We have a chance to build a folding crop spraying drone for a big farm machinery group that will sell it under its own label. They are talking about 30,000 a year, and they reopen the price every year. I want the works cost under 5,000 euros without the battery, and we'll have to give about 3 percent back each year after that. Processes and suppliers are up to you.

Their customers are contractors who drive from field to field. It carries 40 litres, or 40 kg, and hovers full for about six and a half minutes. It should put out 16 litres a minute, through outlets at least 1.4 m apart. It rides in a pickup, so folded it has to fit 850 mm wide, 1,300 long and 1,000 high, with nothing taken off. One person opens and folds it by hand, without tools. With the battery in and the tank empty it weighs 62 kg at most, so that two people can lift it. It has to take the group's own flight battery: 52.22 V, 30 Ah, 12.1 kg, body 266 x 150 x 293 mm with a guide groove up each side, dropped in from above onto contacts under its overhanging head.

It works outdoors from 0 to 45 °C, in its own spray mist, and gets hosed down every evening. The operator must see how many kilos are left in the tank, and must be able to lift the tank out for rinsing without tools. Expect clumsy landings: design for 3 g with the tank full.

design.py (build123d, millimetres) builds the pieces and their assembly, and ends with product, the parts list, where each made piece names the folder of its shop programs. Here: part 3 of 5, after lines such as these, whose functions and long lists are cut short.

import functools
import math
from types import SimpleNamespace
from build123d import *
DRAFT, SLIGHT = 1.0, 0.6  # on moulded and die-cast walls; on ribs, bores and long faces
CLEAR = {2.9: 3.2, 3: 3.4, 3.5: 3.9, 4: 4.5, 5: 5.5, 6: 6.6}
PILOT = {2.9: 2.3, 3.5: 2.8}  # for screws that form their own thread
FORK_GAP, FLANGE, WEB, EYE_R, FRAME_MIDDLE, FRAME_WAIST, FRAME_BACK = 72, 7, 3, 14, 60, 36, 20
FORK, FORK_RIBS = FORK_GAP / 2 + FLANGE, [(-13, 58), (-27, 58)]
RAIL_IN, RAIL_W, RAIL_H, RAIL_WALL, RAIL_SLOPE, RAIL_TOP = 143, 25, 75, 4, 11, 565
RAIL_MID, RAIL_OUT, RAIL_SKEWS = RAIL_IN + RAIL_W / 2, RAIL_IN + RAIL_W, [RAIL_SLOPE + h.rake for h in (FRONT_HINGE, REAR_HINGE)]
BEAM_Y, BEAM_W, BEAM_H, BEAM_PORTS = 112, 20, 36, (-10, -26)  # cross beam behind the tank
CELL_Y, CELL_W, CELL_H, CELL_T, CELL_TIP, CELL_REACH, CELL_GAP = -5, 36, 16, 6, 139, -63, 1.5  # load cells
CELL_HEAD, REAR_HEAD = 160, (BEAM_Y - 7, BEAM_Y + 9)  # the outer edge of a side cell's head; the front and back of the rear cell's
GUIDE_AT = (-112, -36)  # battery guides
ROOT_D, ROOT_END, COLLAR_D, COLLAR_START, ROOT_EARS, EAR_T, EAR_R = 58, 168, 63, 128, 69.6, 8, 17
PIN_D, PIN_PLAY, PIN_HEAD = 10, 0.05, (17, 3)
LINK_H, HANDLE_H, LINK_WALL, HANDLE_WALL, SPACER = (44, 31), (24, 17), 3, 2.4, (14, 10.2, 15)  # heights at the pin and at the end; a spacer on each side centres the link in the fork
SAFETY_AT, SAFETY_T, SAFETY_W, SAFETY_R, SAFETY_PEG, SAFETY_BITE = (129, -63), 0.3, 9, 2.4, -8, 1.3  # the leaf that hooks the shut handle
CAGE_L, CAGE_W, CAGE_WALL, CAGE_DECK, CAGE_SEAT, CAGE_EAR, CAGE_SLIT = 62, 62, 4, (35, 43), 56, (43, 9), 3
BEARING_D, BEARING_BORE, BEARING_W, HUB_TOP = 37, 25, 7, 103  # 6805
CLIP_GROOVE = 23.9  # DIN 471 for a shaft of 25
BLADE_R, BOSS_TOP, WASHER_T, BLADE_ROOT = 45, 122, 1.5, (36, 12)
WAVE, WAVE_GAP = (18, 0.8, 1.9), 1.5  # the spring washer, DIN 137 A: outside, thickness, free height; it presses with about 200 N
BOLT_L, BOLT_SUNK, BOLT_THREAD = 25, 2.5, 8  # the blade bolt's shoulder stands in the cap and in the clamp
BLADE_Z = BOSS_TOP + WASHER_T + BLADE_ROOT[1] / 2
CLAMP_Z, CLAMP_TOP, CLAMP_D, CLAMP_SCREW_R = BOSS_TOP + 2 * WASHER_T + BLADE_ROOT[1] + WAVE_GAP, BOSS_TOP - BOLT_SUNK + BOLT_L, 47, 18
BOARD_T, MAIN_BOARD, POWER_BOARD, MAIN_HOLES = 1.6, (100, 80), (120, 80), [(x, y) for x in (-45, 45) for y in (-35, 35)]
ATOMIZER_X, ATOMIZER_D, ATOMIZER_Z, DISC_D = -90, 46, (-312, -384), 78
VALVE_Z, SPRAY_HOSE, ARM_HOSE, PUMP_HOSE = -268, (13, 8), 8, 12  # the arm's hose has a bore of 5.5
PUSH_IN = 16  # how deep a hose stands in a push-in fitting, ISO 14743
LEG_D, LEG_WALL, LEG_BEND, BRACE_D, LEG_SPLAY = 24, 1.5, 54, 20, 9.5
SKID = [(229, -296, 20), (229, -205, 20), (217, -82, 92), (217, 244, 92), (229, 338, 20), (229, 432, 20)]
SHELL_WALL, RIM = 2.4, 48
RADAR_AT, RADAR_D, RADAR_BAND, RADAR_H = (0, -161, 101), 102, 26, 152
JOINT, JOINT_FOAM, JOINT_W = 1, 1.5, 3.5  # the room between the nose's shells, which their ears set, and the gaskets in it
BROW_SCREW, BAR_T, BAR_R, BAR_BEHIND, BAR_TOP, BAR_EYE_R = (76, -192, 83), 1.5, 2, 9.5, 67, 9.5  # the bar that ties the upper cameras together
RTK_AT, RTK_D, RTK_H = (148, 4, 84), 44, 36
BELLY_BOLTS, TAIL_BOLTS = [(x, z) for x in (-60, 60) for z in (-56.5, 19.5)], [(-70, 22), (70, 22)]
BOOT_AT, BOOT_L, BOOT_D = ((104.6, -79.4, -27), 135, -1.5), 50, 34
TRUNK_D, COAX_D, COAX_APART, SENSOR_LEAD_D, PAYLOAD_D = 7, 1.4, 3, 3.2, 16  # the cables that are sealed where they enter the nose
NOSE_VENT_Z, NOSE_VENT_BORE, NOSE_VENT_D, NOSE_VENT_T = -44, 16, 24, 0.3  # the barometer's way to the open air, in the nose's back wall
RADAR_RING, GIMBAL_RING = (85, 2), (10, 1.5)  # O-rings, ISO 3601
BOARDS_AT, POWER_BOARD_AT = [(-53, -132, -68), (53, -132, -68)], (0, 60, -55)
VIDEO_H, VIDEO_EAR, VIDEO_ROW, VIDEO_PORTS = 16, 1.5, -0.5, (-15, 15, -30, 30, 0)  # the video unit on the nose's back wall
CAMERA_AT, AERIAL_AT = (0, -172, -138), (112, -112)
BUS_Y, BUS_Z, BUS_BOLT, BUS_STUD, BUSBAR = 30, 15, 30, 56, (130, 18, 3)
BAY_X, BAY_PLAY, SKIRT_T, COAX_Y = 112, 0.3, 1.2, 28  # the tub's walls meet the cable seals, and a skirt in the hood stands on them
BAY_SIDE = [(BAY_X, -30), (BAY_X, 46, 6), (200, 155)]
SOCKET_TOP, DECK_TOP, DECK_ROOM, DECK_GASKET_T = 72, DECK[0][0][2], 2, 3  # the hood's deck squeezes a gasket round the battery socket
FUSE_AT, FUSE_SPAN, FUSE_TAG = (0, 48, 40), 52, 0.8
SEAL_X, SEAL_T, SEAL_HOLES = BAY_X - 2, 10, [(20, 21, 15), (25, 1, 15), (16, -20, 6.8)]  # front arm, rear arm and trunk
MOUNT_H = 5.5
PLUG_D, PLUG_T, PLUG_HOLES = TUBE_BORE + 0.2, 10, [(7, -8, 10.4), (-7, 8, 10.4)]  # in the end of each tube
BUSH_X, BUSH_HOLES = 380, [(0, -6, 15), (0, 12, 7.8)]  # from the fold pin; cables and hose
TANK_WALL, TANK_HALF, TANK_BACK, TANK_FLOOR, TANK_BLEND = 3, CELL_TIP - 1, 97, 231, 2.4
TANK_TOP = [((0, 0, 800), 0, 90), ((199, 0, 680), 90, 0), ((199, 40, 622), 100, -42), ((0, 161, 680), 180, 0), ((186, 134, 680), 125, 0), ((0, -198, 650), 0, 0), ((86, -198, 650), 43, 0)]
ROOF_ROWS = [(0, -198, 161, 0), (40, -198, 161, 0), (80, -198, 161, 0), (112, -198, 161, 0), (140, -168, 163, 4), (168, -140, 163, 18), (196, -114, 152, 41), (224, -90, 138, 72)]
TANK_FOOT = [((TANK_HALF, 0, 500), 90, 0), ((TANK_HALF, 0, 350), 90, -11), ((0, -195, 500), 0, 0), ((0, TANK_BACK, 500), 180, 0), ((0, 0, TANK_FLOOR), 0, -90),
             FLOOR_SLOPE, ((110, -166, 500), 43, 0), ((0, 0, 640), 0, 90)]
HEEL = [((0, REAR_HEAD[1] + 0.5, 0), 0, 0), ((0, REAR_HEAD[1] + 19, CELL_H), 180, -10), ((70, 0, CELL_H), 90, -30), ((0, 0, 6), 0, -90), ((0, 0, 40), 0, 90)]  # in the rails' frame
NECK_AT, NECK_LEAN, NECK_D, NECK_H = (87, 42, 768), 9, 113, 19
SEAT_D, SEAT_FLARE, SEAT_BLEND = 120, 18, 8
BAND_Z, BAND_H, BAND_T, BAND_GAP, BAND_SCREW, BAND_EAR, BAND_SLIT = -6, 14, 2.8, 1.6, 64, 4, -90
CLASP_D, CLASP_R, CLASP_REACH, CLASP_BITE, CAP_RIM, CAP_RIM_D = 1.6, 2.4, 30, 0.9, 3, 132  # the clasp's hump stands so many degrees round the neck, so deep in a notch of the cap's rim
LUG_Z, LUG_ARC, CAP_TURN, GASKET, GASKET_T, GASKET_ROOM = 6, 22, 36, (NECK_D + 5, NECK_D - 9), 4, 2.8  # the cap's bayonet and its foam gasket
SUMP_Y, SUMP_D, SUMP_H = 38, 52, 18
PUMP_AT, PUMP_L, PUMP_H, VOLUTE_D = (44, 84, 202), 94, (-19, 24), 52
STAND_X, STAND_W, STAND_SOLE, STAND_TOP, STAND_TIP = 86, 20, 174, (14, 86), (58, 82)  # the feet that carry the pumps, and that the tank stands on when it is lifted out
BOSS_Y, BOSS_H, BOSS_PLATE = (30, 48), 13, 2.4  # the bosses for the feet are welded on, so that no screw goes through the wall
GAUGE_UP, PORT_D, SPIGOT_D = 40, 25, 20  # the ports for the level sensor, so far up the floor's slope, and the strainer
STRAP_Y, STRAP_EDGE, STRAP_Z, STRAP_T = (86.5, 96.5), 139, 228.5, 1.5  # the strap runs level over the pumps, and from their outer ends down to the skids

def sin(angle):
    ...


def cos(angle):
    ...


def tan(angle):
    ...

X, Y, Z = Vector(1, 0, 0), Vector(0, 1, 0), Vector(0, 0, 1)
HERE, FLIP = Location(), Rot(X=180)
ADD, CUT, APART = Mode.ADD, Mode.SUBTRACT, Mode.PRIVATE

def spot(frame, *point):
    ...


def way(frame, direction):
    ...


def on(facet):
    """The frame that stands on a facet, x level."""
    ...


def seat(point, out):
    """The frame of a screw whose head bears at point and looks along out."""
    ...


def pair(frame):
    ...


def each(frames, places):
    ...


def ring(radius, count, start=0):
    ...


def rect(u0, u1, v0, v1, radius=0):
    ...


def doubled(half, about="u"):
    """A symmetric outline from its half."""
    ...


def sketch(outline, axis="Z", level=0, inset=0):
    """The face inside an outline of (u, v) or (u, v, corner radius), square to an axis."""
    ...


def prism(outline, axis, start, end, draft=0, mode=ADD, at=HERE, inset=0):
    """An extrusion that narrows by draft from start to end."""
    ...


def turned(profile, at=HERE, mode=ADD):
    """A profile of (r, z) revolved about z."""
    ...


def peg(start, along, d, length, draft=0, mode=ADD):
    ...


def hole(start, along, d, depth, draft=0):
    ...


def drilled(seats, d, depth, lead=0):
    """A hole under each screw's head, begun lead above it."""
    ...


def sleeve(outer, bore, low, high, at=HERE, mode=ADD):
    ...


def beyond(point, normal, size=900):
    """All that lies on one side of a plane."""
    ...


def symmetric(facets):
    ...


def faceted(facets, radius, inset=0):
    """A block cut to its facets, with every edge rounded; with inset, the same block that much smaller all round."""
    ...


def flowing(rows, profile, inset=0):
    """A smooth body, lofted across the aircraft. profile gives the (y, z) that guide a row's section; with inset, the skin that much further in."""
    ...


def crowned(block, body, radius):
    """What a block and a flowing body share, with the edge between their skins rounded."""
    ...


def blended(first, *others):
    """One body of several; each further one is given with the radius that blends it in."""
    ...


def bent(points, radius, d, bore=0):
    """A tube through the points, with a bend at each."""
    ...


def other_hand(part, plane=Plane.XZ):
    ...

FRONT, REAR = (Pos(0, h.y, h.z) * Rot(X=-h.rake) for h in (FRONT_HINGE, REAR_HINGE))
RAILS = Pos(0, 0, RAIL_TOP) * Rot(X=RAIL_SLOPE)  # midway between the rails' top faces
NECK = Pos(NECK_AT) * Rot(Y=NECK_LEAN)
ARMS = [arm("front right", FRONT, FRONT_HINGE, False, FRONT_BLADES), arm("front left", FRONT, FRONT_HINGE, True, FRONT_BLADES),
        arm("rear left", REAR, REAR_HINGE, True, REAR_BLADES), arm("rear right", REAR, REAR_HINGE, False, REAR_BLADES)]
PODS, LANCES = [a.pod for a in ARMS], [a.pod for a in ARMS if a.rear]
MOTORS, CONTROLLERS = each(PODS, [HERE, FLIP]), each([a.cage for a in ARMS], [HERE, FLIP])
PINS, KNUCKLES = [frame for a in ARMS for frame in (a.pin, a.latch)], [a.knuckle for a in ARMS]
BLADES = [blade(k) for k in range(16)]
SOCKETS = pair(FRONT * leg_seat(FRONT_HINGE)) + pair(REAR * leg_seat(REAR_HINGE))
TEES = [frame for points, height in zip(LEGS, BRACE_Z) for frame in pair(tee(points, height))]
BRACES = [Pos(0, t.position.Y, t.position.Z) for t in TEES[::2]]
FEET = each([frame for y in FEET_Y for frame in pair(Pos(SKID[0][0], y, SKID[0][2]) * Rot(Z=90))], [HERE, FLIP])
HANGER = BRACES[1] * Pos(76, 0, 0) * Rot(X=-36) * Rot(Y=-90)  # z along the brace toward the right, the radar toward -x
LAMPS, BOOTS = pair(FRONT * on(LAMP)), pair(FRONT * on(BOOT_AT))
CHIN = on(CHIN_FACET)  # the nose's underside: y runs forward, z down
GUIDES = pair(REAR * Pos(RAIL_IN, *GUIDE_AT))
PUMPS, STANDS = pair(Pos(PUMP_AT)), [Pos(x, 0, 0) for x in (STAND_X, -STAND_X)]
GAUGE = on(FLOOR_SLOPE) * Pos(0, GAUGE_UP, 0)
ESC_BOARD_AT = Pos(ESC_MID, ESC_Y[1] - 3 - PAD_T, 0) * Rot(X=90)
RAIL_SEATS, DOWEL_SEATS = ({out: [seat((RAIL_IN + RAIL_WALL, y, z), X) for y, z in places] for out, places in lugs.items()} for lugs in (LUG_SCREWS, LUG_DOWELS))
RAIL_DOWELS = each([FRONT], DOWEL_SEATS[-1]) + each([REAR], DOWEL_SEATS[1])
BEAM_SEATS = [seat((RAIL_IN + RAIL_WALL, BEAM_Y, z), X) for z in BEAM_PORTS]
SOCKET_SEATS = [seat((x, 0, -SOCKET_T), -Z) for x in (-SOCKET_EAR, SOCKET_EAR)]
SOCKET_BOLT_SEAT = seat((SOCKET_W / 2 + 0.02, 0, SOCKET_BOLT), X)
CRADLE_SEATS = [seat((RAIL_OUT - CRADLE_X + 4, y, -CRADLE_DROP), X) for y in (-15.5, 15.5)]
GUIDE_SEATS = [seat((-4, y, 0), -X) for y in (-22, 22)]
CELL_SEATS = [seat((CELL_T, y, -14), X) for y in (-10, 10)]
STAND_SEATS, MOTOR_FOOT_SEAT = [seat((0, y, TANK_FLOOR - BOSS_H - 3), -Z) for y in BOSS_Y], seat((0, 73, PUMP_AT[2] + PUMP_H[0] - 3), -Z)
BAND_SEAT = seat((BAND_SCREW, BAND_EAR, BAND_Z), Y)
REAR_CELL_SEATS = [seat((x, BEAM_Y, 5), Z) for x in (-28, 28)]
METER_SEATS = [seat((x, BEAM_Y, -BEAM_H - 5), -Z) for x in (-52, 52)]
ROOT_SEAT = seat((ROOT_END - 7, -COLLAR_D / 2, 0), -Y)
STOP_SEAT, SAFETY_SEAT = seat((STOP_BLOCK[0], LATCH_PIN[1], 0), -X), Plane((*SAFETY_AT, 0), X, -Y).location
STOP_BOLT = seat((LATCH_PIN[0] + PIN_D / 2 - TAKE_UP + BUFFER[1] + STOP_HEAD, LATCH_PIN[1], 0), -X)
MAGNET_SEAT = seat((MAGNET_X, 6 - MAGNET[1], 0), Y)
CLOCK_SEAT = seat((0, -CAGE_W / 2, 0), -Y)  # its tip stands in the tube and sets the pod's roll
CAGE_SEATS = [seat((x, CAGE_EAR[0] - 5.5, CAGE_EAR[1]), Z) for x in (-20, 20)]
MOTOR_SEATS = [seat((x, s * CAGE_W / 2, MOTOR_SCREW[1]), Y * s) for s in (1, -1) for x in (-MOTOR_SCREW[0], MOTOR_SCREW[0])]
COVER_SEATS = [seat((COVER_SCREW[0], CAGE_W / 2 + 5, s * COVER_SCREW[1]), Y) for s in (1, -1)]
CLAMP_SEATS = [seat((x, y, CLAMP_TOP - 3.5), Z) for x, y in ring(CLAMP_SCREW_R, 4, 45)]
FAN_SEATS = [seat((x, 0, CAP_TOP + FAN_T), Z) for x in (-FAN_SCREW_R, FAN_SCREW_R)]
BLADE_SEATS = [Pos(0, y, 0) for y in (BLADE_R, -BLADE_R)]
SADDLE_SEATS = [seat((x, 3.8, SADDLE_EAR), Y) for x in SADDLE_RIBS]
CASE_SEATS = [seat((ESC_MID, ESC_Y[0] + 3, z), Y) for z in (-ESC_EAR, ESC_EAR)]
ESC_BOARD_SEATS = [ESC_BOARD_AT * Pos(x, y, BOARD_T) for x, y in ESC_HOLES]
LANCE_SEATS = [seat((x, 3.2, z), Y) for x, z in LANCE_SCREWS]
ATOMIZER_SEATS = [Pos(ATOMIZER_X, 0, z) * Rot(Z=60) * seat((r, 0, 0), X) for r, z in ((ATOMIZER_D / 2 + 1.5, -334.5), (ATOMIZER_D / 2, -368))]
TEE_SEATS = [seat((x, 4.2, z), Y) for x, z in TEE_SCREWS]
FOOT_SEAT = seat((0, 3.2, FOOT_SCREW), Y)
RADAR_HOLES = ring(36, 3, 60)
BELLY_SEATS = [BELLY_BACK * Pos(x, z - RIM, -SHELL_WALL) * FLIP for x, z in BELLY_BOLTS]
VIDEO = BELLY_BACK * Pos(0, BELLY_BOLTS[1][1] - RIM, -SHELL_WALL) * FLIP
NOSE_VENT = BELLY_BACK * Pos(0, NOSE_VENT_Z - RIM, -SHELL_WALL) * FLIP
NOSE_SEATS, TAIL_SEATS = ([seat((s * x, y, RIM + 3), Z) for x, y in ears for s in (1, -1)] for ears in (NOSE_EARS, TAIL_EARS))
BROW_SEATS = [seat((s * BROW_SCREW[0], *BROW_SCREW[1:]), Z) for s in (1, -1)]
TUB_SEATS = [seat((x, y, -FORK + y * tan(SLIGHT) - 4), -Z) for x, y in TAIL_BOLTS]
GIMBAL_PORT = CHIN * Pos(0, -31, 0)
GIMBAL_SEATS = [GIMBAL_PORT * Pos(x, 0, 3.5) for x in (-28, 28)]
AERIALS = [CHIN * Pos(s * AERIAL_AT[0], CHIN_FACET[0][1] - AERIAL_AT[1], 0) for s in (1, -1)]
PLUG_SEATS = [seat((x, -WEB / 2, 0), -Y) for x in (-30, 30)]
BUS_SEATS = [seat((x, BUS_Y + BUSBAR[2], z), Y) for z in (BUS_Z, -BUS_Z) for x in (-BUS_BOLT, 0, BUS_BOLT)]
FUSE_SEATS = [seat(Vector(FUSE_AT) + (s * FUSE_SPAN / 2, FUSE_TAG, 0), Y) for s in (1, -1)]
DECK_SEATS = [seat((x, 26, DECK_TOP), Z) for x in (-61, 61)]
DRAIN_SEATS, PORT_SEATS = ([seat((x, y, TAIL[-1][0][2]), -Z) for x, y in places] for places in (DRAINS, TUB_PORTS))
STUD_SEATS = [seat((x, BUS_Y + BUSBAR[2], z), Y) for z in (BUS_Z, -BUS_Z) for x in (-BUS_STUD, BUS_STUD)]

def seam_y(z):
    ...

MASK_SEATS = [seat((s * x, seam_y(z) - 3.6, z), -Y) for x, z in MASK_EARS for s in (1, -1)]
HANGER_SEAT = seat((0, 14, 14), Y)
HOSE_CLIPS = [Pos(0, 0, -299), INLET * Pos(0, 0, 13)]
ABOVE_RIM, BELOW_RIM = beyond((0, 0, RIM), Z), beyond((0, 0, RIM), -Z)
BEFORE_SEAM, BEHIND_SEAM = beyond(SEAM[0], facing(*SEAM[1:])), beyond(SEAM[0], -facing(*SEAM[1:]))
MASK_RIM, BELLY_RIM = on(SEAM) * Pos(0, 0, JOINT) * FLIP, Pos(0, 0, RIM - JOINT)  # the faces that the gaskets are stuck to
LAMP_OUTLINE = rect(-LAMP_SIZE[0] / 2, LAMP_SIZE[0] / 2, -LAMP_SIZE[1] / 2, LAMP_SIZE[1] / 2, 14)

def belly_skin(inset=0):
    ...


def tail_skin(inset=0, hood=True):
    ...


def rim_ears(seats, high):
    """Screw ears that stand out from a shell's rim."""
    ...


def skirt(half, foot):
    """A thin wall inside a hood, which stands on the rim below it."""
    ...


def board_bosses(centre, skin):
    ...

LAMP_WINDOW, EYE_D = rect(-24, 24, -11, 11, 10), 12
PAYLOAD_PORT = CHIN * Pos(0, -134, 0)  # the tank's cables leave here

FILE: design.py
def belly_moulding():
    with BuildPart() as belly:
        add(belly_skin())
        rim_ears(NOSE_SEATS, -7)
        for x, y, z in (at.position for at in MASK_SEATS[:2]):
            prism(rect(y, y + 12, z - 3.5, z + 3.5, 1), "X", x - math.copysign(12, x), x + math.copysign(3.5, x), DRAFT)
        for x, y, z in (at.position for at in MASK_SEATS[2:]):
            prism(rect(x - 3.5, x + 3.5, y, y + 12, 1), "Z", z + 12, z - 3.5, DRAFT)
        add(belly_skin(SHELL_WALL), mode=CUT)
        add(BELLY_RIM * beyond((0, 0, 0), Z), mode=CUT)
        add(BEFORE_SEAM, mode=CUT)
        for at in NOSE_SEATS:
            peg((at.position.X, at.position.Y, RIM - JOINT), Z, 6, JOINT, DRAFT)
        for centre in BOARDS_AT:
            board_bosses(centre, belly_skin(SHELL_WALL / 2))
        for at in GIMBAL_SEATS:
            peg(spot(at, 0, 0, -5), Z, 7, 9, DRAFT)
        drilled(NOSE_SEATS, PILOT[2.9], 12)
    return belly.part


def make_nose_belly():
    with BuildPart() as belly:
        add(belly_moulding())
        drilled(GIMBAL_SEATS + MASK_SEATS, PILOT[2.9], 12.2)
        drilled(BELLY_SEATS, CLEAR[4], 4, 1)
        drilled([NOSE_VENT], NOSE_VENT_BORE, 4, 1)
        drilled(pair(on(BOOT_AT)), 24, 4, 1)
        drilled([PAYLOAD_PORT], PAYLOAD_D, 7, 1)
        drilled([GIMBAL_PORT], 8, 4, 1)
        drilled(AERIALS, CLEAR[6], 4, 1)
    return belly.part


def joint_strip(rim):
    """The band that lies on a shell's rim, in the rim's own frame."""
    edge = (rim.inverse() * section(belly_skin(), Plane(rim), mode=APART)).face().outer_wire()
    outer, inner = (edge.offset_2d(-inset) for inset in (0.2, 0.2 + JOINT_W))
    return Face(outer, [inner])


def make_mask_gasket():
    with BuildPart() as gasket:
        extrude(joint_strip(MASK_RIM), JOINT_FOAM, Z)
    return gasket.part


def make_hood_gasket():
    """Its ends butt against the mask's gasket."""
    with BuildPart() as gasket:
        extrude(joint_strip(BELLY_RIM), JOINT_FOAM, Z)
        add(beyond((0, seam_y(RIM - JOINT), 0), -Y), mode=CUT)
    return gasket.part


SOCKET_HEAD, DECK_GASKET = rect(-44, 44, 4, 48, 6), rect(-49, 49, -1, 53, 11)


def make_tail_hood():
    """Its skirts close the bay above the tub's side walls and the frame's flange."""
    flange = FORK + BAY_PLAY
    with BuildPart() as hood:
        add(tail_skin())
        rim_ears(TAIL_SEATS, 3)
        add(tail_skin(SHELL_WALL), mode=CUT)
        add(BELOW_RIM, mode=CUT)
        add((skirt([(BAY_X, -8.5, 4), *BAY_SIDE[1:]], flange) - prism(rect(-210, 210, FRAME_WAIST, 170), "Z", 0, RIM, mode=APART)) & tail_skin(SHELL_WALL / 2))
        for s in (1, -1):
            prism([(COAX_Y - 2.5, flange - 1), (COAX_Y + 2.5, flange - 1), (COAX_Y + 2, flange + 3), (COAX_Y - 2, flange + 3)], "X", s * (BAY_X - 5), s * (BAY_X + 2), mode=CUT)
        prism(SOCKET_HEAD, "Z", DECK_TOP - SHELL_WALL - 1, DECK_TOP + 1, DRAFT, CUT, inset=-0.6)
        drilled(pair(Pos(RTK_AT)), CLEAR[6], 4, 1)
        drilled(TAIL_SEATS, CLEAR[2.9], 4)
        drilled(DECK_SEATS, CLEAR[4], 4)
    return hood.part


def make_deck_gasket():
    with BuildPart() as gasket:
        prism(DECK_GASKET, "Z", 0, DECK_GASKET_T)
        prism(SOCKET_HEAD, "Z", 0, DECK_GASKET_T, mode=CUT)
    return gasket.part


@functools.cache
def tub_skin(inset=0):
    """It is narrow between the forks."""
    return tail_skin(inset, False) & prism(doubled(BAY_SIDE), "Z", RIM + 1, -70, DRAFT, APART, inset=inset)


def tub_clearance():
    """Room for the rear frame, which is the bay's front wall."""
    return prism([(-30, -FORK), (FRAME_WAIST + BAY_PLAY, -FORK), (FRAME_WAIST + BAY_PLAY, RIM + 2), (-30, RIM + 2)], "X", -130, 130, mode=APART)


def make_tail_tub():
    with BuildPart() as tub:
        add(tub_skin())
        rim_ears(TAIL_SEATS, -6)
        add(tub_skin(SHELL_WALL), mode=CUT)
        add(ABOVE_RIM, mode=CUT)
        add(tub_clearance(), mode=CUT)
        board_bosses(POWER_BOARD_AT, tub_skin(SHELL_WALL / 2))
        for at in TUB_SEATS:
            add(peg(spot(at, 0, 0, -4), -Z, 14, 24, -DRAFT, APART) & tub_skin(SHELL_WALL / 2))
            hole(at.position, -Z, 10, 20, -DRAFT)
        drilled(TUB_SEATS, CLEAR[5], 5)
        drilled(TAIL_SEATS, PILOT[2.9], 12)
        drilled(DRAIN_SEATS, 5, SHELL_WALL + 1)
        drilled(PORT_SEATS, 8, SHELL_WALL + 1)
    return tub.part


BOOT_BORE = [((TRUNK_D - 0.2) / 2, -SHELL_WALL - 2), ((TRUNK_D - 0.2) / 2, -0.4), (9, -0.4), (12.5, 6)]


def make_cable_boot():
    """A ribbed rubber boot; its groove buttons into the belly, and its closed end grips the cable."""
    r = BOOT_D / 2
    ribs = [(r - 2.5 * (k % 2), 3 + 2.5 * k) for k in range(int((BOOT_L - 3) / 2.5) + 1)]
    with BuildPart() as boot:
        turned([(12, -SHELL_WALL - 2), (12.7, -SHELL_WALL), (12, -SHELL_WALL), (12, 0), (r + 2, 0), (r + 2, 2), *ribs, (12.5, ribs[-1][1]), *BOOT_BORE[::-1]])
    return boot.part


def make_coax_insert():
    """It fills the right boot's grip round the two antenna cables."""
    with BuildPart() as insert:
        peg((0, 0, 0), -Z, TRUNK_D, 5)
        for s in (1, -1):
            hole((s * COAX_APART / 2, 0, 0), -Z, COAX_D, 5)
    return insert.part


def grommet(bore, d, wall):
    """For a hole of d in a wall."""
    r = d / 2
    with BuildPart() as bush:
        turned([(bore / 2, 2), (r + 2.5, 2, 1.5), (r + 2.5, 0), (r, 0), (r, -wall), (r + 1, -wall), (r, -wall - 2), (bore / 2, -wall - 2)])
    return bush.part


PAYLOAD_HOLES = ring(4.4, 5, 90)


def make_port_grommet():
    with BuildPart() as bush:
        add(grommet(0, PAYLOAD_D, SHELL_WALL))
        drilled([Pos(x, y, 2) for x, y in PAYLOAD_HOLES], SENSOR_LEAD_D, 7)
    return bush.part


def make_nose_vent():
    """A membrane stuck over the hole from inside; it passes air and stops water."""
    with BuildPart() as vent:
        peg((0, 0, 0), Z, NOSE_VENT_D, NOSE_VENT_T)
    return vent.part


def make_tub_grommet():
    return grommet(5.1, 8, SHELL_WALL)


def make_tank_grommet():
    """The spigot that is pushed through it squeezes its wall by a sixth."""
    return grommet(SPIGOT_D - 1, PORT_D, TANK_WALL)


# Tank


def bayonet(outline, at=HERE, mode=ADD, arc=LUG_ARC):
    """Two opposite sectors of a ring."""
    return [revolve(at * Rot(Z=middle - arc / 2) * sketch(outline, "Y"), Axis(at.position, way(at, Z)), arc, mode=mode) for middle in (0, 180)]


def roof_profile(front, back, fall):
    """From the front wall over the roof, which rises aft, to the back wall."""
    crown = [(front - 25, 640), (front - 12, 690), (front + 18, 717), (front + 70, 729), (5, 734), (70, 736), (back - 28, 740), (back + 6, 735), (back + 25, 690)]
    return [(front - 25, 500), *((y, z - fall) for y, z in crown), (back + 25, 500)]

@functools.cache
def tank_body(inset=0):
    """Its shoulders rest on the three load cells, and a heel behind the rear one keeps it from sliding down the rails."""
    underside, r, low = (tuple(spot(RAILS, 0, 0, CELL_H)), 180, RAIL_SLOPE - 90), NECK_D / 2, BAND_Z - BAND_H / 2 - 1
    with BuildPart() as top:
        add(crowned(faceted(symmetric(TANK_TOP + [underside]), 16, inset), flowing(ROOF_ROWS, roof_profile, inset), 12 - inset))
        neck = [(-inset, -70), (SEAT_D / 2 + (66 + low) * tan(SEAT_FLARE), -70), (SEAT_D / 2, low - 4, 5), (r, low, TANK_BLEND), (r, NECK_H + 2 * inset), (-inset, NECK_H + 2 * inset)]
        revolve(NECK * Rot(Z=180) * sketch(neck, "Y", inset=inset), Axis(NECK.position, way(NECK, Z)))
        fillet(top.edges(Select.NEW), SEAT_BLEND + inset)
    with BuildPart() as tank:
        add(faceted(symmetric(TANK_FOOT), 24, inset))
        for s in (1, -1):
            floor = TANK_HALF - 7 - inset
            prism(rect(-105, 40, 375, 480, 22), "X", s * floor, s * (TANK_HALF + 7), -50, CUT, inset=-inset * tan(20))
            fillet(tank.edges(Select.NEW), 12 - inset)
            fillet(tank.edges().filter_by_position(Axis.X, s * floor - 0.01, s * floor + 0.01), 9 + inset)
        turned([(0, 8), (32, 8), (32, inset), (SUMP_D / 2 - inset, inset, TANK_BLEND + inset), (SUMP_D / 2 - inset, inset - SUMP_H, 7 - inset), (0, inset - SUMP_H)], Pos(0, SUMP_Y, TANK_FLOOR))
    return blended(tank.part, (top.part, TANK_BLEND + inset), (RAILS * faceted(symmetric(HEEL), 5, inset), TANK_BLEND + inset))


def neck_lugs():
    """Each has a ramp that draws the cap down on its gasket, a flat that the cap's lug stays on, and a stop."""
    r, end = NECK_D / 2, (NECK_D / 2 + 2.5) * sin(LUG_ARC / 2)
    lug = prism([(-end - 3, CAP_RIM), (-end, CAP_RIM), (-end, LUG_Z), (end, LUG_Z), (end + 9, LUG_Z + 1.8), (end + 9, LUG_Z + 4), (-end - 3, LUG_Z + 4)], "X", r - 8, r + 5, mode=APART)
    return [NECK * Rot(Z=angle) * (lug & sleeve(NECK_D + 5, NECK_D - 2, 0, NECK_H, mode=APART)) for angle in (0, 180)]


TANK_PORTS = [seat((0, SUMP_Y, TANK_FLOOR - SUMP_H), -Z), GAUGE]


def make_tank():
    with BuildPart() as tank:
        add([tank_body(), *neck_lugs()])
        add(tank_body(TANK_WALL), mode=CUT)
        add([peg(spot(at, 0, 0, 1), way(at, -Z), PORT_D, 7, mode=APART) for at in TANK_PORTS], mode=CUT)
    return tank.part


def make_tank_boss():
    """Its plate is welded under the tank's floor on a hot plate."""
    with BuildPart() as boss:
        prism(rect(-9, 9, BOSS_Y[0] - 14, BOSS_Y[1] + 12, 5), "Z", TANK_FLOOR, TANK_FLOOR - BOSS_PLATE, DRAFT)
        prism(rect(-0.9, 0.9, *BOSS_Y), "Z", TANK_FLOOR - 1, TANK_FLOOR - BOSS_H + 2, SLIGHT)
        for y in BOSS_Y:
            peg((0, y, TANK_FLOOR - 1), -Z, 8.6, BOSS_H - 1, DRAFT)
            hole((0, y, TANK_FLOOR - BOSS_H), Z, PILOT[3.5] + 0.1, BOSS_H - 2, SLIGHT)
    return boss.part


STAND_RIM = TANK_FLOOR - BOSS_PLATE - 0.6
STAND_NOTCH = [(PUMP_AT[1] - 25, TANK_FLOOR), (PUMP_AT[1] - 20.5, PUMP_AT[2] + PUMP_H[0]), (PUMP_AT[1] + 90, PUMP_AT[2] + PUMP_H[0]), (PUMP_AT[1] + 90, TANK_FLOOR)]


def stand_wedge(inset=0):
    top = STAND_RIM
    rake = [math.degrees(math.atan2(tip - y, top - STAND_SOLE)) for y, tip in zip(STAND_TOP, STAND_TIP)]
    facets = [((STAND_W / 2, 0, top), 90, -DRAFT), ((0, STAND_TOP[0], top), 0, -rake[0]), ((0, STAND_TOP[1], top), 180, rake[1]), ((0, 0, STAND_SOLE), 0, -90), ((0, 0, top + 20), 0, 90)]
    return faceted(symmetric(facets), 4, inset) - beyond((0, 0, top + inset), Z)


def make_pump_stand():
    """A hollow wedge; it hangs on the tank's boss, and the pump's motor is screwed down in its notch."""
    with BuildPart() as stand:
        add(stand_wedge() - stand_wedge(SHELL_WALL))
        for at in [*STAND_SEATS, MOTOR_FOOT_SEAT]:
            add(peg(spot(at, 0, 0, -3), -Z, 11.4, 50, -SLIGHT, APART) & stand_wedge(SHELL_WALL / 2))
            hole(at.position, -Z, 8, 50, -SLIGHT)
        prism(STAND_NOTCH, "X", -STAND_W, STAND_W, mode=CUT)
        drilled(STAND_SEATS, CLEAR[3.5], 4)
        drilled([MOTOR_FOOT_SEAT], CLEAR[4], 4)
    return stand.part


def cap_windows():
    """The mould reaches through them to the backs of the lugs."""
    r = NECK_D / 2
    return bayonet([(r + 0.3, LUG_Z), (r + 3.3, LUG_Z), (r + 3.7, NECK_H + 7), (r + 0.3, NECK_H + 7)], mode=APART, arc=LUG_ARC + 1)


def cap_notch():
    """For the clasp's hump."""
    return prism(doubled([(3.6, CAP_RIM), (1.6, CAP_RIM + CLASP_BITE + 0.3)]), "X", NECK_D / 2 + 2, CAP_RIM_D / 2 + 1, mode=APART, at=Rot(Z=BAND_SLIT - CLASP_REACH))


def make_tank_cap():
    """A smooth skirt with a notched rim and two thumb tabs, under a crown of grips."""
    r, top, rim = NECK_D / 2 + 3, NECK_H + GASKET_ROOM, CAP_RIM_D / 2
    with BuildPart() as cap:
        turned([(r + 0.2, CAP_RIM), (rim, CAP_RIM), (rim - 0.1, LUG_Z, 1), (r + 3, LUG_Z, 1), (r + 2.6, top + 3, 1.5), (0, top + 3), (0, top), (r - 0.2, top)])
        for angle in (35, 215):
            prism(rect(rim - 2.4, rim + 3.5, -7, 7, 2), "Z", CAP_RIM, LUG_Z, DRAFT, at=Rot(Z=angle))
        for angle in range(0, 180, 45):
            bayonet([(r - 6.2, top + 2), (r - 3.2, top + 2), (r - 3.8, top + 12, 0.8), (r - 5.9, top + 12, 0.8)], Rot(Z=angle), arc=30)
            prism(rect(-r + 4.5, r - 4.5, -1.1, 1.1), "Z", top + 1, top + 9, SLIGHT, at=Rot(Z=angle))
        for angle in range(0, 360, 45):
            prism([(-7.3, top + 3), (7.3, top + 3), (10, top + 13), (-10, top + 13)], "X", r - 10, r - 2, mode=CUT, at=Rot(Z=angle + 22.5))
        bayonet(rect(r - 2.6, r + 1, CAP_RIM, LUG_Z))
        add([*cap_windows(), cap_notch()], mode=CUT)
        spigot = NECK_D / 2 - TANK_WALL - 0.3
        turned([(spigot - 1.8, top + 1), (spigot, top + 1), (spigot - 0.1, top - 6), (spigot - 1.6, top - 6)])
        peg((0, 0, top + 2), Z, 40, 9, DRAFT)
        hole((0, 0, top + 3), Z, 34.4, 9, -DRAFT)
        hole((0, 0, top - 1), Z, 12, 5)
    return cap.part


BAND_WINDOW = rect(-11, 11, BAND_Z - 2.5, BAND_Z + 2.5, 2)


def make_neck_band():
    """One half of the clamp band round the neck: a plain ear for its own screw, and a boss for the other half's."""
    r, split = NECK_D / 2, BAND_GAP / 2
    with BuildPart() as band:
        prism(rect(-r - 5, r + 5, BAND_Z - BAND_H / 2, BAND_Z + BAND_H / 2), "Y", split, r + 5, SLIGHT)
        peg((0, 0, BAND_Z - BAND_H), Z, NECK_D + 2 * BAND_T, 2 * BAND_H, mode=Mode.INTERSECT)
        for s in (1, -1):
            prism(rect(s * (r - 2), s * (BAND_SCREW + 4.5), BAND_Z - 4.5, BAND_Z + 4.5, 3), "Y", split, BAND_EAR, DRAFT)
        peg((-BAND_SCREW, split, BAND_Z), Y, 6.6, 9, DRAFT)
        hole((0, 0, BAND_Z - BAND_H), Z, NECK_D, 2 * BAND_H)
        prism(BAND_WINDOW, "Y", r - 3, r + 5, -3, CUT)
        hole((-BAND_SCREW, 0, BAND_Z), Y, PILOT[2.9], 11)
        drilled([BAND_SEAT], CLEAR[2.9], BAND_EAR)
    return band.part


def clasp_way():
    """An eye under the band's screw, a leg along the cap's rim, and a hump in its notch."""
    eye, y, level = CLASP_R + 0.1, BAND_EAR + CLASP_D / 2, CAP_RIM - 2.4
    crest = CAP_RIM + CLASP_BITE - CLASP_D / 2 + CLASP_R * (1 / cos(35) - 1)
    knee, hump = Vector(BAND_SCREW + eye, y, level), spot(Rot(Z=-CLASP_REACH), CAP_RIM_D / 2 - 2.5, 0, level)
    flank = (hump - knee).normalized() * ((crest - level) / tan(35))
    return [Vector(BAND_SCREW - eye, y, BAND_Z + 3), Vector(BAND_SCREW - eye, y, BAND_Z - CLASP_R), Vector(BAND_SCREW + eye, y, BAND_Z - CLASP_R), knee,
            hump - flank, hump + Z * (crest - level), hump + flank]


def make_band_clasp():
    """A spring wire that keeps the shut cap from working loose; the cap's rim pushes it down as a hand turns it."""
    with BuildPart() as clasp:
        bent(clasp_way(), CLASP_R, CLASP_D)
    return clasp.part


def make_cap_gasket():
    with BuildPart() as gasket:
        sleeve(*GASKET, -GASKET_T, 0)
    return gasket.part


def make_vent_valve():
    top = NECK_H + GASKET_ROOM + 3
    with BuildPart() as vent:
        turned([(0, top - 6), (5.5, top - 6), (6.7, top - 3), (6, top - 3), (6, top), (13, top), (13, top + 7, 3), (0, top + 7)])
    return vent.part


PUMP_FLANGE, FLANGE_TURN = rect(-38, 38, -6, 6, 5.5), Rot(X=-35)
PUMP_SEATS, COLLAR_SEAT = [FLANGE_TURN * seat((5, y, 0), X) for y in (-32, 32)], seat((10, SUMP_Y - 38, TANK_FLOOR - 8.5), X)
PUMP_SCREWS = [screw for at in each(PUMPS[:1], PUMP_SEATS) for screw in pair(at)]


def make_sump_strainer():
    """A strainer bowl that feeds both pumps; a screw draws its slit collar shut on the tank's sump."""
    x, y, z = PUMP_AT
    with BuildPart() as strainer:
        turned([(0, z - 22), (27, z - 22, 5), (29, TANK_FLOOR - 22), (33, TANK_FLOOR - 20), (33, TANK_FLOOR - 3), (0, TANK_FLOOR - 3)], Pos(0, SUMP_Y))
        peg((0, SUMP_Y, z - 5), Y, 23, y - SUMP_Y)
        peg((-x, y, z), X, 34, 2 * x)
        for s in (1, -1):
            prism(PUMP_FLANGE, "X", s * (x - 11), s * x, at=Pos(0, y, z) * FLANGE_TURN)
        prism(rect(-10, 10, SUMP_Y - 44, SUMP_Y - 26, 2), "Z", TANK_FLOOR - 14, TANK_FLOOR - 3)
        prism(rect(-1, 1, SUMP_Y - 45, SUMP_Y), "Z", TANK_FLOOR - 14, TANK_FLOOR, mode=CUT)
        drilled([COLLAR_SEAT], CLEAR[5], 10)
        drilled([COLLAR_SEAT], 5, 20)
        hole((0, SUMP_Y, TANK_FLOOR), -Z, SUMP_D, SUMP_H)
        sump = Pos(0, SUMP_Y, TANK_FLOOR - SUMP_H)
        sleeve(34, SPIGOT_D, -2, 0, sump, CUT)
        turned([(0, 0), (SPIGOT_D / 2, 0), (SPIGOT_D / 2, 5), (SPIGOT_D / 2 - 1, 7), (0, 7)], sump)
        turned([(0, -29), (20, -29), (20, -6), (8, -6), (8, 7), (0, 7)], sump, CUT)
        hole((0, SUMP_Y, z - 5), Y, 17, y - SUMP_Y)
        hole((-x, y, z), X, 18, 2 * x)
        drilled(PUMP_SCREWS, 5, 15)
    return strainer.part


PUMP_OUTLET, PUMP_SOCKET, PUMP_FOOT = (17, 23, 50), (70, 27, PUMP_H[1] + 4), PUMPS[0].inverse() * STANDS[0] * MOTOR_FOOT_SEAT


def push_in(mouth, inward, hose, length):
    """A push-in fitting: release ring, body, and the socket whose claws and O-ring hold the hose."""
    r = hose / 2
    turned([(0, 0), (r + 3, 0), (r + 3, 1.5), (r + 1, 1.5), (r + 1, 3), (r + 3.5, 3), (r + 3.5, length), (0, length)], seat(mouth, inward))
    hole(mouth, inward, hose + 0.1, PUSH_IN)


def make_left_pump():
    """Volute, magnet coupling, and the motor with its driver in a sealed block; x runs outward from the inlet."""
    low, high = PUMP_H
    with BuildPart() as pump:
        prism([(29, -20), (54, -20), (PUMP_L, 2), (PUMP_L, 38), (29, 38)], "Z", low, high)
        chamfer(pump.edges().filter_by_position(Axis.X, 30, PUMP_L + 1).filter_by(lambda edge: abs(edge.center().X - 54) > 1), 3)
        peg((0, 0, 0), X, VOLUTE_D, 30)
        prism(PUMP_FLANGE, "X", 0, 5, at=FLANGE_TURN)
        push_in(PUMP_OUTLET, -Z, PUMP_HOSE, PUMP_OUTLET[2])
        peg(PUMP_SOCKET, -Z, 14, 5)
        hole((0, 0, 0), X, 18, 8)
        hole((8, 0, 0), X, VOLUTE_D - 6, 18)
        hole((26, 0, 0), X, 20.2, 24)
        hole(PUMP_OUTLET, -Z, 8, PUMP_OUTLET[2] - 3)
        drilled(PUMP_SEATS, CLEAR[5], 6)
        drilled([PUMP_FOOT], 4, 11)
    return pump.part


def make_right_pump():
    return other_hand(make_left_pump())


def make_pump_impeller():
    with BuildPart() as impeller:
        turned([(0, 21), (21, 21), (21, 24), (10, 24), (10, 50), (0, 50)], Rot(Y=90))
        for k in range(6):
            prism(rect(7, 20, -1, 1), "X", 10, 21, at=Rot(X=60 * k))
    return impeller.part


def make_tank_strap():
    """It lies over the pumps and closes round both skids, slack enough to leave the weighing alone."""
    (x, _, z), (front, back), t = SKID[2], STRAP_Y, STRAP_T
    with BuildPart() as strap:
        prism(doubled([(STRAP_EDGE, STRAP_Z), (x - t / 2, z), (x + t / 2, z), (STRAP_EDGE + t / 2, STRAP_Z + t)]), "Y", front, back)
        for s in (1, -1):
            peg((s * x, front, z), Y, LEG_D + 2 * t, back - front)
            hole((s * x, front, z), Y, LEG_D, back - front)
    return strap.part


GAUGE_SOCKET = (0, -18, -8.5)


def make_level_sensor():
    with BuildPart() as sensor:
        turned([(0, -14), (14, -14, 2), (14, -2), (SPIGOT_D / 2, -2), (SPIGOT_D / 2, 5), (SPIGOT_D / 2 + 0.6, 5.6), (6, 12), (6, 300), (0, 300)])
        peg(GAUGE_SOCKET, Y, 9, 10)
    return sensor.part


METER_IN, METER_OUT = (30, BEAM_Y - 9, -BEAM_H - 84), (51, BEAM_Y - 7, -BEAM_H - 60)


def make_flow_meter():
    with BuildPart() as meter:
        prism(rect(-60, 60, BEAM_Y - 8, BEAM_Y + 8, 6), "Z", -BEAM_H, -BEAM_H - 5)
        prism(rect(-42, 42, BEAM_Y - 16, BEAM_Y + 9, 5), "Z", -BEAM_H - 1, -BEAM_H - 74)
        for s in (1, -1):
            inlet, outlet = (Vector(s * p[0], *p[1:]) for p in (METER_IN, METER_OUT))
            push_in(inlet, Z, PUMP_HOSE, 24)
            push_in(outlet, X * -s, ARM_HOSE, 12)
            hole(inlet, Z, 8, 28)
            hole(outlet, X * -s, 6, 21)
        drilled(METER_SEATS, CLEAR[5], 6)
    return meter.part


def make_left_load_cell():
    """A bending beam along the rail: its foot is screwed to the rail; the tank rests on its free end alone, and is guided by its tip."""
    tip, head = CELL_TIP - RAIL_OUT, CELL_HEAD - RAIL_OUT
    with BuildPart() as cell:
        prism([(0, -22), (CELL_T, -22), (CELL_T, CELL_H - 3, 3), (-RAIL_W, CELL_H - 3), (-RAIL_W, 0), (0, 0)], "Y", -CELL_W / 2, CELL_W / 2)
        prism(rect(-RAIL_W, head, CELL_GAP, CELL_H - 3), "Y", CELL_REACH, 0)
        prism([(head, CELL_GAP), (head, CELL_H), (tip + 3, CELL_H), (tip, CELL_H - 3), (tip, CELL_GAP)], "Y", CELL_REACH - 12, CELL_REACH + 12)
        drilled(CELL_SEATS, CLEAR[4], CELL_T)
    return cell.part


def make_right_load_cell():
    return other_hand(make_left_load_cell())


def make_rear_load_cell():
    with BuildPart() as cell:
        prism(rect(-36, 36, BEAM_Y - 8, BEAM_Y + 10, 6), "Z", 0, 5)
        prism(rect(-18, 18, *REAR_HEAD, 4), "Z", 5, CELL_H)
        chamfer(cell.faces().sort_by(Axis.Z)[-1].edges(), 2)
        drilled(REAR_CELL_SEATS, CLEAR[5], 6)
    return cell.part


# Battery and sensors

BATTERY_W, BATTERY_Y, BATTERY_Z = 266, (-174, -24), (-205, 88)
CONTACT_Y, CONTACTS, CONTACT_T, PILOT_X, PILOT_D = 17, (5.5, 0, 12, 1), 1.2, 38, 8  # the socket's blades, and the pilots that take the pack's side load
PACK_PIVOT, PACK_SWING, STRIKER_DROP, STRIKER_D, STRIKER_W = Pos(0, 40, 102), 20, 18, 4, 20  # the pack's catch hangs plumb over the socket's loop


def make_battery():
    """In the rear frame's coordinates: its head reaches over the socket's blades, which its sprung contacts grip."""
    (front, back), (low, top), (y, z) = BATTERY_Y, BATTERY_Z, GUIDE_AT
    with BuildPart() as battery:
        prism(rect(-BATTERY_W / 2, BATTERY_W / 2, front, back, 14), "Z", low, top)
        chamfer(battery.faces().sort_by(Axis.Z)[-1].edges(), 10)
        prism(rect(-55, 55, back - 30, 50, 8), "Z", SOCKET_TOP, top + 20)
        prism(doubled([(75, top - 1), (65, top + 38, 12)]), "Y", y - 12, y + 12)
        prism(doubled([(60, top), (54, top + 26, 6)]), "Y", y - 13, y + 13, mode=CUT)
        with Locations((0, CONTACT_Y, SOCKET_TOP + 9)), GridLocations(*CONTACTS):
            Box(CONTACT_T + 0.04, 16, 18, mode=CUT)
            with Locations((0, 0, -5)):
                Box(CONTACT_T + 1.6, 16, 8, mode=CUT)
        for s in (1, -1):
            groove = rect(s * (RAIL_IN - 19.5), s * (RAIL_IN + 10), y - 10.2, y + 10.2)
            prism(groove, "Z", low, z + 23.9, mode=CUT)
            prism(groove, "Z", low + 30, low, -12, CUT)
            hole((s * PILOT_X, CONTACT_Y, SOCKET_TOP), Z, PILOT_D + 0.2, 28)
        prism(rect(-STRIKER_W / 2 - 3, STRIKER_W / 2 + 3, -3, 3), "Z", -31, 3 - STRIKER_DROP, mode=CUT, at=PACK_PIVOT)
        prism([(-29, 7), (-29, -29 * tan(PACK_SWING)), (-7, -7 * tan(PACK_SWING)), (-7, -31), (11, -31), (11, 7)], "X", -4.2, 4.2, mode=CUT, at=PACK_PIVOT)
        hole(spot(PACK_PIVOT, -12.2, 0, 0), X, 5.1, 24.4)
        for k in range(-4, 5):  # cooling channels
            for face in (front, back):
                prism(rect(24 * k - 6, 24 * k + 6, face - 4, face + 4), "Z", low + 20, 20, mode=CUT)
    return battery.part


def make_battery_catch():
    """The pack's sprung hook: the loop pushes it aside and it snaps under; a thumb on its lever frees it."""
    r, barb = STRIKER_D / 2, -STRIKER_DROP - STRIKER_D / 2 - 0.04
    with BuildPart() as catch:
        prism([(-26, 4, 1), (6, 4, 4), (6, barb - 7, 1), (3, barb - 7), (-r - 0.5, barb - 1), (-r - 0.5, barb), (r + 0.02, barb), (r + 0.02, -7, 2), (-4, -3), (-4, 0), (-26, 0, 1)], "X", -4, 4)
        peg((-12, 0, 0), X, 5, 24)
    return catch.part


STRIKER_WAY = [spot(PACK_PIVOT, s * STRIKER_W / 2, 0, -STRIKER_DROP - drop) for s, drop in ((-1, 30), (-1, 0), (1, 0), (1, 30))]


def make_socket_loop():
    with BuildPart() as loop:
        bent(STRIKER_WAY, 5, STRIKER_D)
    return loop.part


def make_battery_socket():
    """It reaches round the frame's upper flange, which takes the catch's pull."""
    ledge = DECK_TOP - SHELL_WALL - DECK_ROOM
    with BuildPart() as socket:
        prism([(WEB / 2, -28), (BUS_Y, -28), (BUS_Y, 26), (FUSE_AT[1], 26, 3), (FUSE_AT[1], ledge - 1), (4, ledge - 1), (4, FORK), (FRAME_WAIST + 1, FORK), (FRAME_WAIST + 1, FORK_GAP / 2), (WEB / 2, FORK_GAP / 2)], "X", -42, 42)
        prism(rect(-66, 66, -2, 54, 8), "Z", ledge - 4, ledge)
        prism(SOCKET_HEAD, "Z", ledge, SOCKET_TOP)
        for at in DECK_SEATS:
            peg(spot(at, 0, 0, -SHELL_WALL), -Z, 9, 11)
        with Locations((0, CONTACT_Y, SOCKET_TOP + 8)), GridLocations(*CONTACTS):
            Box(CONTACT_T, 14, 16)
        for s in (1, -1):
            turned([(0, 0), (PILOT_D / 2, 0), (PILOT_D / 2, 19), (1.5, 26), (0, 26)], Pos(s * PILOT_X, CONTACT_Y, SOCKET_TOP))
        for foot in STRIKER_WAY[::3]:
            hole(foot, Z, STRIKER_D, 30)
        drilled(PLUG_SEATS + BUS_SEATS, 5, 13)
        drilled(FUSE_SEATS, 5, 10.5)
        drilled(DECK_SEATS, 4, 12)
    return socket.part


def make_feed_fuse():
    """Its right tag is bolted to the socket's plus pole, its left tag to a dead post."""
    with BuildPart() as fuse:
        prism(rect(-FUSE_SPAN / 2 - 6, FUSE_SPAN / 2 + 6, -5, 5, 3), "Y", 0, FUSE_TAG)
        peg((-19, 5.4, 0), X, 10.3, 38)
        drilled(each([Pos(FUSE_AT).inverse()], FUSE_SEATS), CLEAR[5], 1)
    return fuse.part


def ring_groove(bore, cord, at=HERE):
    """The groove in a unit's foot for an O-ring, which is squeezed by a quarter."""
    sleeve(bore + 2.4 * cord, bore - 0.4 * cord, 0, 0.75 * cord, at, CUT)


def make_radar_base():
    with BuildPart() as base:
        peg((0, 0, 0), Z, RADAR_D - 2, RADAR_BAND)
        for x, y in RADAR_HOLES:
            hole((x, y, 0), Z, 4, 12)
        ring_groove(*RADAR_RING)
    return base.part


def make_radome():
    with BuildPart() as dome:
        turned([(0, RADAR_BAND), (RADAR_D / 2, RADAR_BAND), (RADAR_D / 2 - 1, RADAR_H, 7), (0, RADAR_H)])
    return dome.part


def make_rtk_antenna():
    with BuildPart() as antenna:
        turned([(0, -10), (3, -10), (3, 0), (RTK_D / 2 + 3, 0), (RTK_D / 2 + 3, 7, 1.5), (RTK_D / 2, 7), (RTK_D / 2 - 1.5, RTK_H, 4), (0, RTK_H)])
    return antenna.part


def make_radio_aerial():
    with BuildPart() as aerial:
        turned([(0, -9), (3, -9), (3, 0), (6, 0), (6, 10), (4, 14), (3.5, 85, 3), (0, 85)])
    return aerial.part


def make_vision_camera():
    with BuildPart() as camera:
        turned([(0, -12), (EYE_D / 2 - 0.1, -12), (EYE_D / 2 - 0.1, 0), (8, 0), (8, 1.5), (5, 1.5), (3, 3.2, 4), (0, 3.2)])
    return camera.part


def make_video_unit():
    """The belly's two upper screws hold it."""
    reach = BELLY_BOLTS[-1][0] + 4.5
    with BuildPart() as unit:
        prism(rect(-reach, reach, -7, 7, 5), "Z", 0, VIDEO_EAR)
        prism(rect(-40, 40, VIDEO_ROW - 14, VIDEO_ROW + 34, 4), "Z", 0, VIDEO_H)
        drilled(each([VIDEO.inverse()], BELLY_SEATS[1::2]), CLEAR[4], 1, VIDEO_EAR)
        drilled([Pos(x, VIDEO_ROW, VIDEO_H) for x in VIDEO_PORTS], 8, 4.5)  # SMA
    return unit.part


LENSES = [Pos(x, 0, 0) for x in (-13, 13)]


def make_twin_lamp():
    with BuildPart() as lamp:
        prism(LAMP_OUTLINE, "Z", 0, 1.6)
        prism(LAMP_WINDOW, "Z", -12, 0, inset=1.6)
        drilled([at * Pos(0, 0, 1.6) for at in LENSES], 19, 1)
    return lamp.part


def make_lamp_reflector():
    with BuildPart() as reflector:
        turned([(0, 0.6), (9.4, 0.6), (9.4, 3), (8, 3), (3.5, 1.2), (2, 2.6), (0, 2.8)])
    return reflector.part


def make_gimbal_mount():
    """The pilot camera's damped plate and tilt motor, in the front frame's coordinates."""
    _, y, z = CAMERA_AT
    with BuildPart() as mount:
        prism(rect(-52, 52, -9, 9, 5), "Z", 0, 3.5, at=GIMBAL_PORT)
        ring_groove(*GIMBAL_RING, GIMBAL_PORT)
        prism(rect(-50, 50, -30, 12), "Z", 1.5, 3.5, at=CHIN)
        prism(rect(-58, 58, 0, 20, 8), "Z", 3, 10, at=CHIN)
        prism(rect(y - 9, y + 9, z, -83), "X", -24, -18)
        peg((-32, y, z), X, 28, 16)
        hole((-24, y, z), X, 6.1, 9)
        drilled(GIMBAL_SEATS, CLEAR[2.9], 5)
    return mount.part


def make_pilot_camera():
    with BuildPart() as camera:
        turned([(0, -24), (3, -24), (3, -15.5), (16, -15.5, 3), (16, 16, 5), (0, 16)], Rot(Y=90))
        turned([(0, 0), (11, 0), (11, 24), (8, 24), (7, 22), (0, 23)], Rot(X=90))
    return camera.part


# Standard parts

CAP_HEADS = {4: (7, 4, 3), 5: (8.5, 5, 4)}  # ISO 4762: across, high, key
BUTTON_HEADS = {2.9: (5.5, 2.4, 2), 3: (5.7, 1.65, 2), 3.5: (6.6, 2.9, 2.4), 4: (7.6, 2.2, 2.5), 5: (9.5, 2.75, 3), 6: (10.5, 3.3, 4)}  # ISO 7380, and pan heads for plastics


def make_screw(d, length, heads=BUTTON_HEADS):
    across_head, high, key = heads[d]
    crown = [(across_head / 2, high)] if heads is CAP_HEADS else [(across_head / 2, high * 0.35), (across_head * 0.3, high)]
    with BuildPart() as screw:
        turned([(0, -length), (d / 2, -length), (d / 2, 0), (across_head / 2, 0), *crown, (0, high)])
        prism(ring(key / 2 / cos(30), 6), "Z", high * 0.4, high, mode=CUT)
    return screw.part


def shoulder_screw(shoulder, length, d, threaded, head, high):
    r, tip = shoulder / 2 - 0.02, -length - threaded
    with BuildPart() as bolt:
        turned([(0, tip), (d / 2, tip), (d / 2, -length), (r, -length), (r, 0), (head / 2, 0), (head / 2, high), (0, high)])
        prism(ring(shoulder / 4 / cos(30), 6), "Z", 0.5, high, mode=CUT)
    return bolt.part


def make_blade_bolt():
    return shoulder_screw(PIN_D, BOLT_L, 8, BOLT_THREAD, 16, 3)


def make_cover_screw():
    """Its shoulder seats on the cage, so that the foam is not crushed."""
    return shoulder_screw(5, 5, 4, 5, 8, 3)


def make_nut(d, flats, high, collar=0):
    with BuildPart() as nut:
        prism(ring(flats / 2 / cos(30), 6), "Z", 0, high)
        peg((0, 0, 0), Z, flats - 1, high + collar)
        hole((0, 0, 0), Z, d, high + collar)
    return nut.part


def make_ring(outer, bore, high):
    with BuildPart() as washer:
        sleeve(outer, bore, 0, high)
    return washer.part


def make_o_ring(bore, cord):
    with BuildPart() as seal:
        Torus((bore + cord) / 2, cord / 2)
    return seal.part


def make_wave_washer():
    outer, thickness, high = WAVE
    bow = (outer / 2) ** 2 / (2 * (high - thickness))
    with BuildPart() as washer:
        sleeve(outer, 10.5, 0, high + 1)
        sleeve(2 * (bow + thickness), 2 * bow, -outer, outer, Pos(0, 0, high - thickness - bow) * Rot(X=90), Mode.INTERSECT)
    return washer.part


def make_circlip():
    with BuildPart() as clip:
        sleeve(29, CLIP_GROOVE, -1.2, 0)
        prism(rect(0, 20, -2, 2), "Z", -2, 1, mode=CUT)
    return clip.part


def make_tie_mount():
    with BuildPart() as mount:
        prism(rect(-8, 8, -6, 6, 2), "Z", 0, 1)
        prism(rect(-6, 6, -2.5, 2.5), "Z", 1, MOUNT_H)
        prism(rect(-3.5, 3.5, -3, 3), "Z", 1, MOUNT_H - 1.5, mode=CUT)
    return mount.part


def make_spring_pin(d, length):
    with BuildPart() as pin:
        sleeve(d + 0.08, 0.6 * d, 0, length)
    return pin.part


# Where every copy stands

BEARINGS = each(MOTORS, [Pos(0, 0, CAGE_SEAT), Pos(0, 0, HUB_TOP - BEARING_W)])
PIVOTS, DISCS = each(MOTORS, BLADE_SEATS), each(LANCES, [Pos(ATOMIZER_X, 0, 0)])
BOARDS = [FRONT * Pos(at) for at in BOARDS_AT] + [REAR * Pos(POWER_BOARD_AT)]
AT = {
    "Front frame": [FRONT],
    "Rear frame": [REAR],
    "Left rail": [RAILS],
    "Right rail": [RAILS],
    "Cross beam": [RAILS],
    "Rail screw with thread lock": [s for at in each([FRONT], RAIL_SEATS[-1]) + each([REAR], RAIL_SEATS[1]) for s in pair(at)],
    "Rail dowel": [s * Pos(0, 0, 1) * FLIP for at in RAIL_DOWELS for s in pair(at)],
    "Beam screw": [s for at in each([RAILS], BEAM_SEATS) for s in pair(at)],
    "Battery guide": GUIDES,
    "Guide screw": each(GUIDES, GUIDE_SEATS),
    "Arm cradle": [a.cradle for a in ARMS],
    "Cradle liner": [a.cradle for a in ARMS],
    "Cradle screw": each([a.cradle for a in ARMS], CRADLE_SEATS),
    "Left hoop": [HERE],
    "Right hoop": [HERE],
    "Leg socket": SOCKETS,
    "Socket screw": each(SOCKETS, SOCKET_SEATS),
    "Leg bolt": each(SOCKETS, [SOCKET_BOLT_SEAT]) + [HANGER * HANGER_SEAT],
    "Leg nut": each(SOCKETS, [Rot(Z=180) * SOCKET_BOLT_SEAT]) + [HANGER * Rot(Z=180) * HANGER_SEAT],
    "Front brace": BRACES[:1],
    "Rear brace": BRACES[1:],
    "Tee cap": TEES,
    "Tee body": TEES,
    "Tee screw": each(TEES, TEE_SEATS),
    "Foot half": FEET,
    "Foot screw": each(FEET, [FOOT_SEAT]),
    "Radar hanger": [HANGER],
    "Front right root": [ARMS[0].root],
    "Front left root": [ARMS[1].root],
    "Rear left root": [ARMS[2].root],
    "Rear right root": [ARMS[3].root],
    "Hinge pin": PINS,
    "Hinge washer": each(PINS, [Pos(0, 0, -FORK - 1.6)]),
    "Hinge screw": each(PINS, [Pos(0, 0, -FORK - 1.6) * FLIP]),
    "Hinge bush": each(PINS[::2], [Pos(0, 0, ROOT_EARS / 2), FLIP * Pos(0, 0, ROOT_EARS / 2)]),
    "Latch link": [a.link for a in ARMS],
    "Link spacer": each(PINS[1::2], [Pos(0, 0, LINK_H[0] / 2), FLIP * Pos(0, 0, LINK_H[0] / 2)]),
    "Latch handle": [a.handle for a in ARMS],
    "Handle pin": [a.handle * Pos(0, 0, -16) for a in ARMS],
    "Stop bolt": each(KNUCKLES, [STOP_BOLT]),
    "Stop buffer": each(KNUCKLES, [STOP_BOLT]),
    "Stop nut": each(KNUCKLES, [STOP_SEAT]),
    "Safety catch": each(KNUCKLES, [SAFETY_SEAT]),
    "Catch screw": each(KNUCKLES, [SAFETY_SEAT * Pos(0, 0, SAFETY_T)]),
    "Latch magnet": [a.handle * MAGNET_SEAT for a in ARMS],
    "Latch sensor": [a.sensor for a in ARMS],
    "Front arm tube": [a.cage for a in ARMS[:2]],
    "Rear arm tube": [a.cage for a in ARMS[2:]],

    "Root screw": [a.root * (HERE if a.left else FLIP) * ROOT_SEAT for a in ARMS],
    "Motor cage": [a.cage for a in ARMS],
    "Cage screw": each([a.cage for a in ARMS], CAGE_SEATS),
    "Clock screw": [a.cage * CLOCK_SEAT for a in ARMS],
    "Pod cover": MOTORS,
    "Cover screw": each(MOTORS, COVER_SEATS),
    "Motor base": MOTORS,
    "Motor screw": each(MOTORS, MOTOR_SEATS),
    "Bearing outer ring": BEARINGS,
    "Bearing inner ring": BEARINGS,
    "Stator": MOTORS,
    "Rotor magnets": MOTORS,
    "Rotor yoke": MOTORS,
    "Rotor cap": MOTORS,
    "Rotor shaft": MOTORS,
    "Circlip": each(MOTORS, [Pos(0, 0, CAGE_SEAT)]),
    "Motor fan": MOTORS,
    "Fan shroud": MOTORS,
    "Fan screw": each(MOTORS, FAN_SEATS),
    "Propeller clamp": MOTORS,
    "Clamp screw": each(MOTORS, CLAMP_SEATS),
    "CCW blade": [b.at for b in BLADES if b.hand > 0],
    "CW blade": [b.at for b in BLADES if b.hand < 0],
    "Blade washer": each(PIVOTS, [Pos(0, 0, BOSS_TOP), Pos(0, 0, BLADE_Z + BLADE_ROOT[1] / 2)]),
    "Wave washer": each(PIVOTS, [Pos(0, 0, CLAMP_Z - WAVE[2])]),
    "Blade bolt": each(PIVOTS, [Pos(0, 0, CLAMP_TOP)]),
    "Controller saddle": CONTROLLERS,
    "Saddle screw": each(CONTROLLERS, SADDLE_SEATS),
    "Controller case": CONTROLLERS,
    "Case screw": each(CONTROLLERS, CASE_SEATS),
    "Controller board": each(CONTROLLERS, [ESC_BOARD_AT]),
    "Thermal pad": each(CONTROLLERS, [ESC_BOARD_AT]),
    "Controller screw": each(CONTROLLERS, ESC_BOARD_SEATS),
    "Lamp cap": CONTROLLERS,
    "Case sealant": CONTROLLERS,
    "Lance spindle": LANCES,
    "Lance nut": LANCES,
    "Lance cap": LANCES,
    "Lance body": LANCES,
    "Lance screw": each(LANCES, LANCE_SEATS),
    "Spray valve": LANCES,
    "Spray hose": LANCES,
    "Hose clip": each(LANCES, HOSE_CLIPS),
    "Atomizer motor": LANCES,
    "Atomizer screw": each(LANCES, ATOMIZER_SEATS),
    "Atomizer shaft": DISCS,
    "Atomizer disc": DISCS,
    "Disc screw": each(DISCS, [Pos(0, 0, ATOMIZER_Z[1] - 13) * FLIP]),
    "Nose mask": [FRONT],
    "Nose hood": [FRONT],
    "Nose belly": [FRONT],
    "Mask gasket": [FRONT * MASK_RIM],
    "Hood gasket": [FRONT * BELLY_RIM],
    "Tail hood": [REAR],
    "Tail tub": [REAR],
    "Mask screw": each([FRONT], MASK_SEATS),
    "Hood screw": each([FRONT], NOSE_SEATS) + each([REAR], TAIL_SEATS),
    "Brow screw": each([FRONT], each(BROW_SEATS, [Pos(0, 0, 0.5)])),
    "Brow washer": each([FRONT], BROW_SEATS),
    "Brow nut": each([FRONT * Pos(0, 0, BAR_TOP - BAR_T - BROW_SCREW[2])], each(BROW_SEATS, [FLIP])),
    "Camera bar": [FRONT],
    "Belly screw": each([FRONT], BELLY_SEATS[::2] + each(BELLY_SEATS[1::2], [Pos(0, 0, VIDEO_EAR)])),
    "Tub screw": each([REAR], TUB_SEATS),
    "Deck gasket": [REAR * Pos(0, 0, DECK_TOP - SHELL_WALL - DECK_ROOM)],
    "Deck screw": each([REAR], DECK_SEATS),
    "Cable boot": BOOTS,
    "Coax insert": BOOTS[1:],
    "Flight board": BOARDS[:1],
    "Spray board": BOARDS[1:2],
    "Power board": BOARDS[2:],
    "Board screw": each(BOARDS, [Pos(x, y, BOARD_T) for x, y in MAIN_HOLES]),
    "Battery socket": [REAR],
    "Socket loop": [REAR],
    "Socket bolt": each([REAR], PLUG_SEATS + BUS_SEATS),
    "Busbar": each([REAR], [Pos(0, BUS_Y, z) * Rot(X=-90) for z in (BUS_Z, -BUS_Z)]),
    "Terminal screw": each([REAR], STUD_SEATS),
    "Terminal nut": each([REAR], [at * Pos(0, 0, -BUSBAR[2]) * FLIP for at in STUD_SEATS]),
    "Feed fuse": [REAR * Pos(FUSE_AT)],
    "Fuse screw": each([REAR], FUSE_SEATS),
    "Cable seal": [REAR * Pos(x, 0, 0) for x in (SEAL_X, -SEAL_X)],
    "Tube plug": [a.cage * Pos((CAGE_L - PLUG_T) / 2, 0, 0) for a in ARMS],
    "Cable bush": [a.cage * Pos(BUSH_X - a.hinge.length, 0, 0) * FLIP for a in ARMS],
    "Port grommet": [FRONT * PAYLOAD_PORT],
    "Nose vent": [FRONT * NOSE_VENT],
    "Tub grommet": each([REAR], PORT_SEATS),
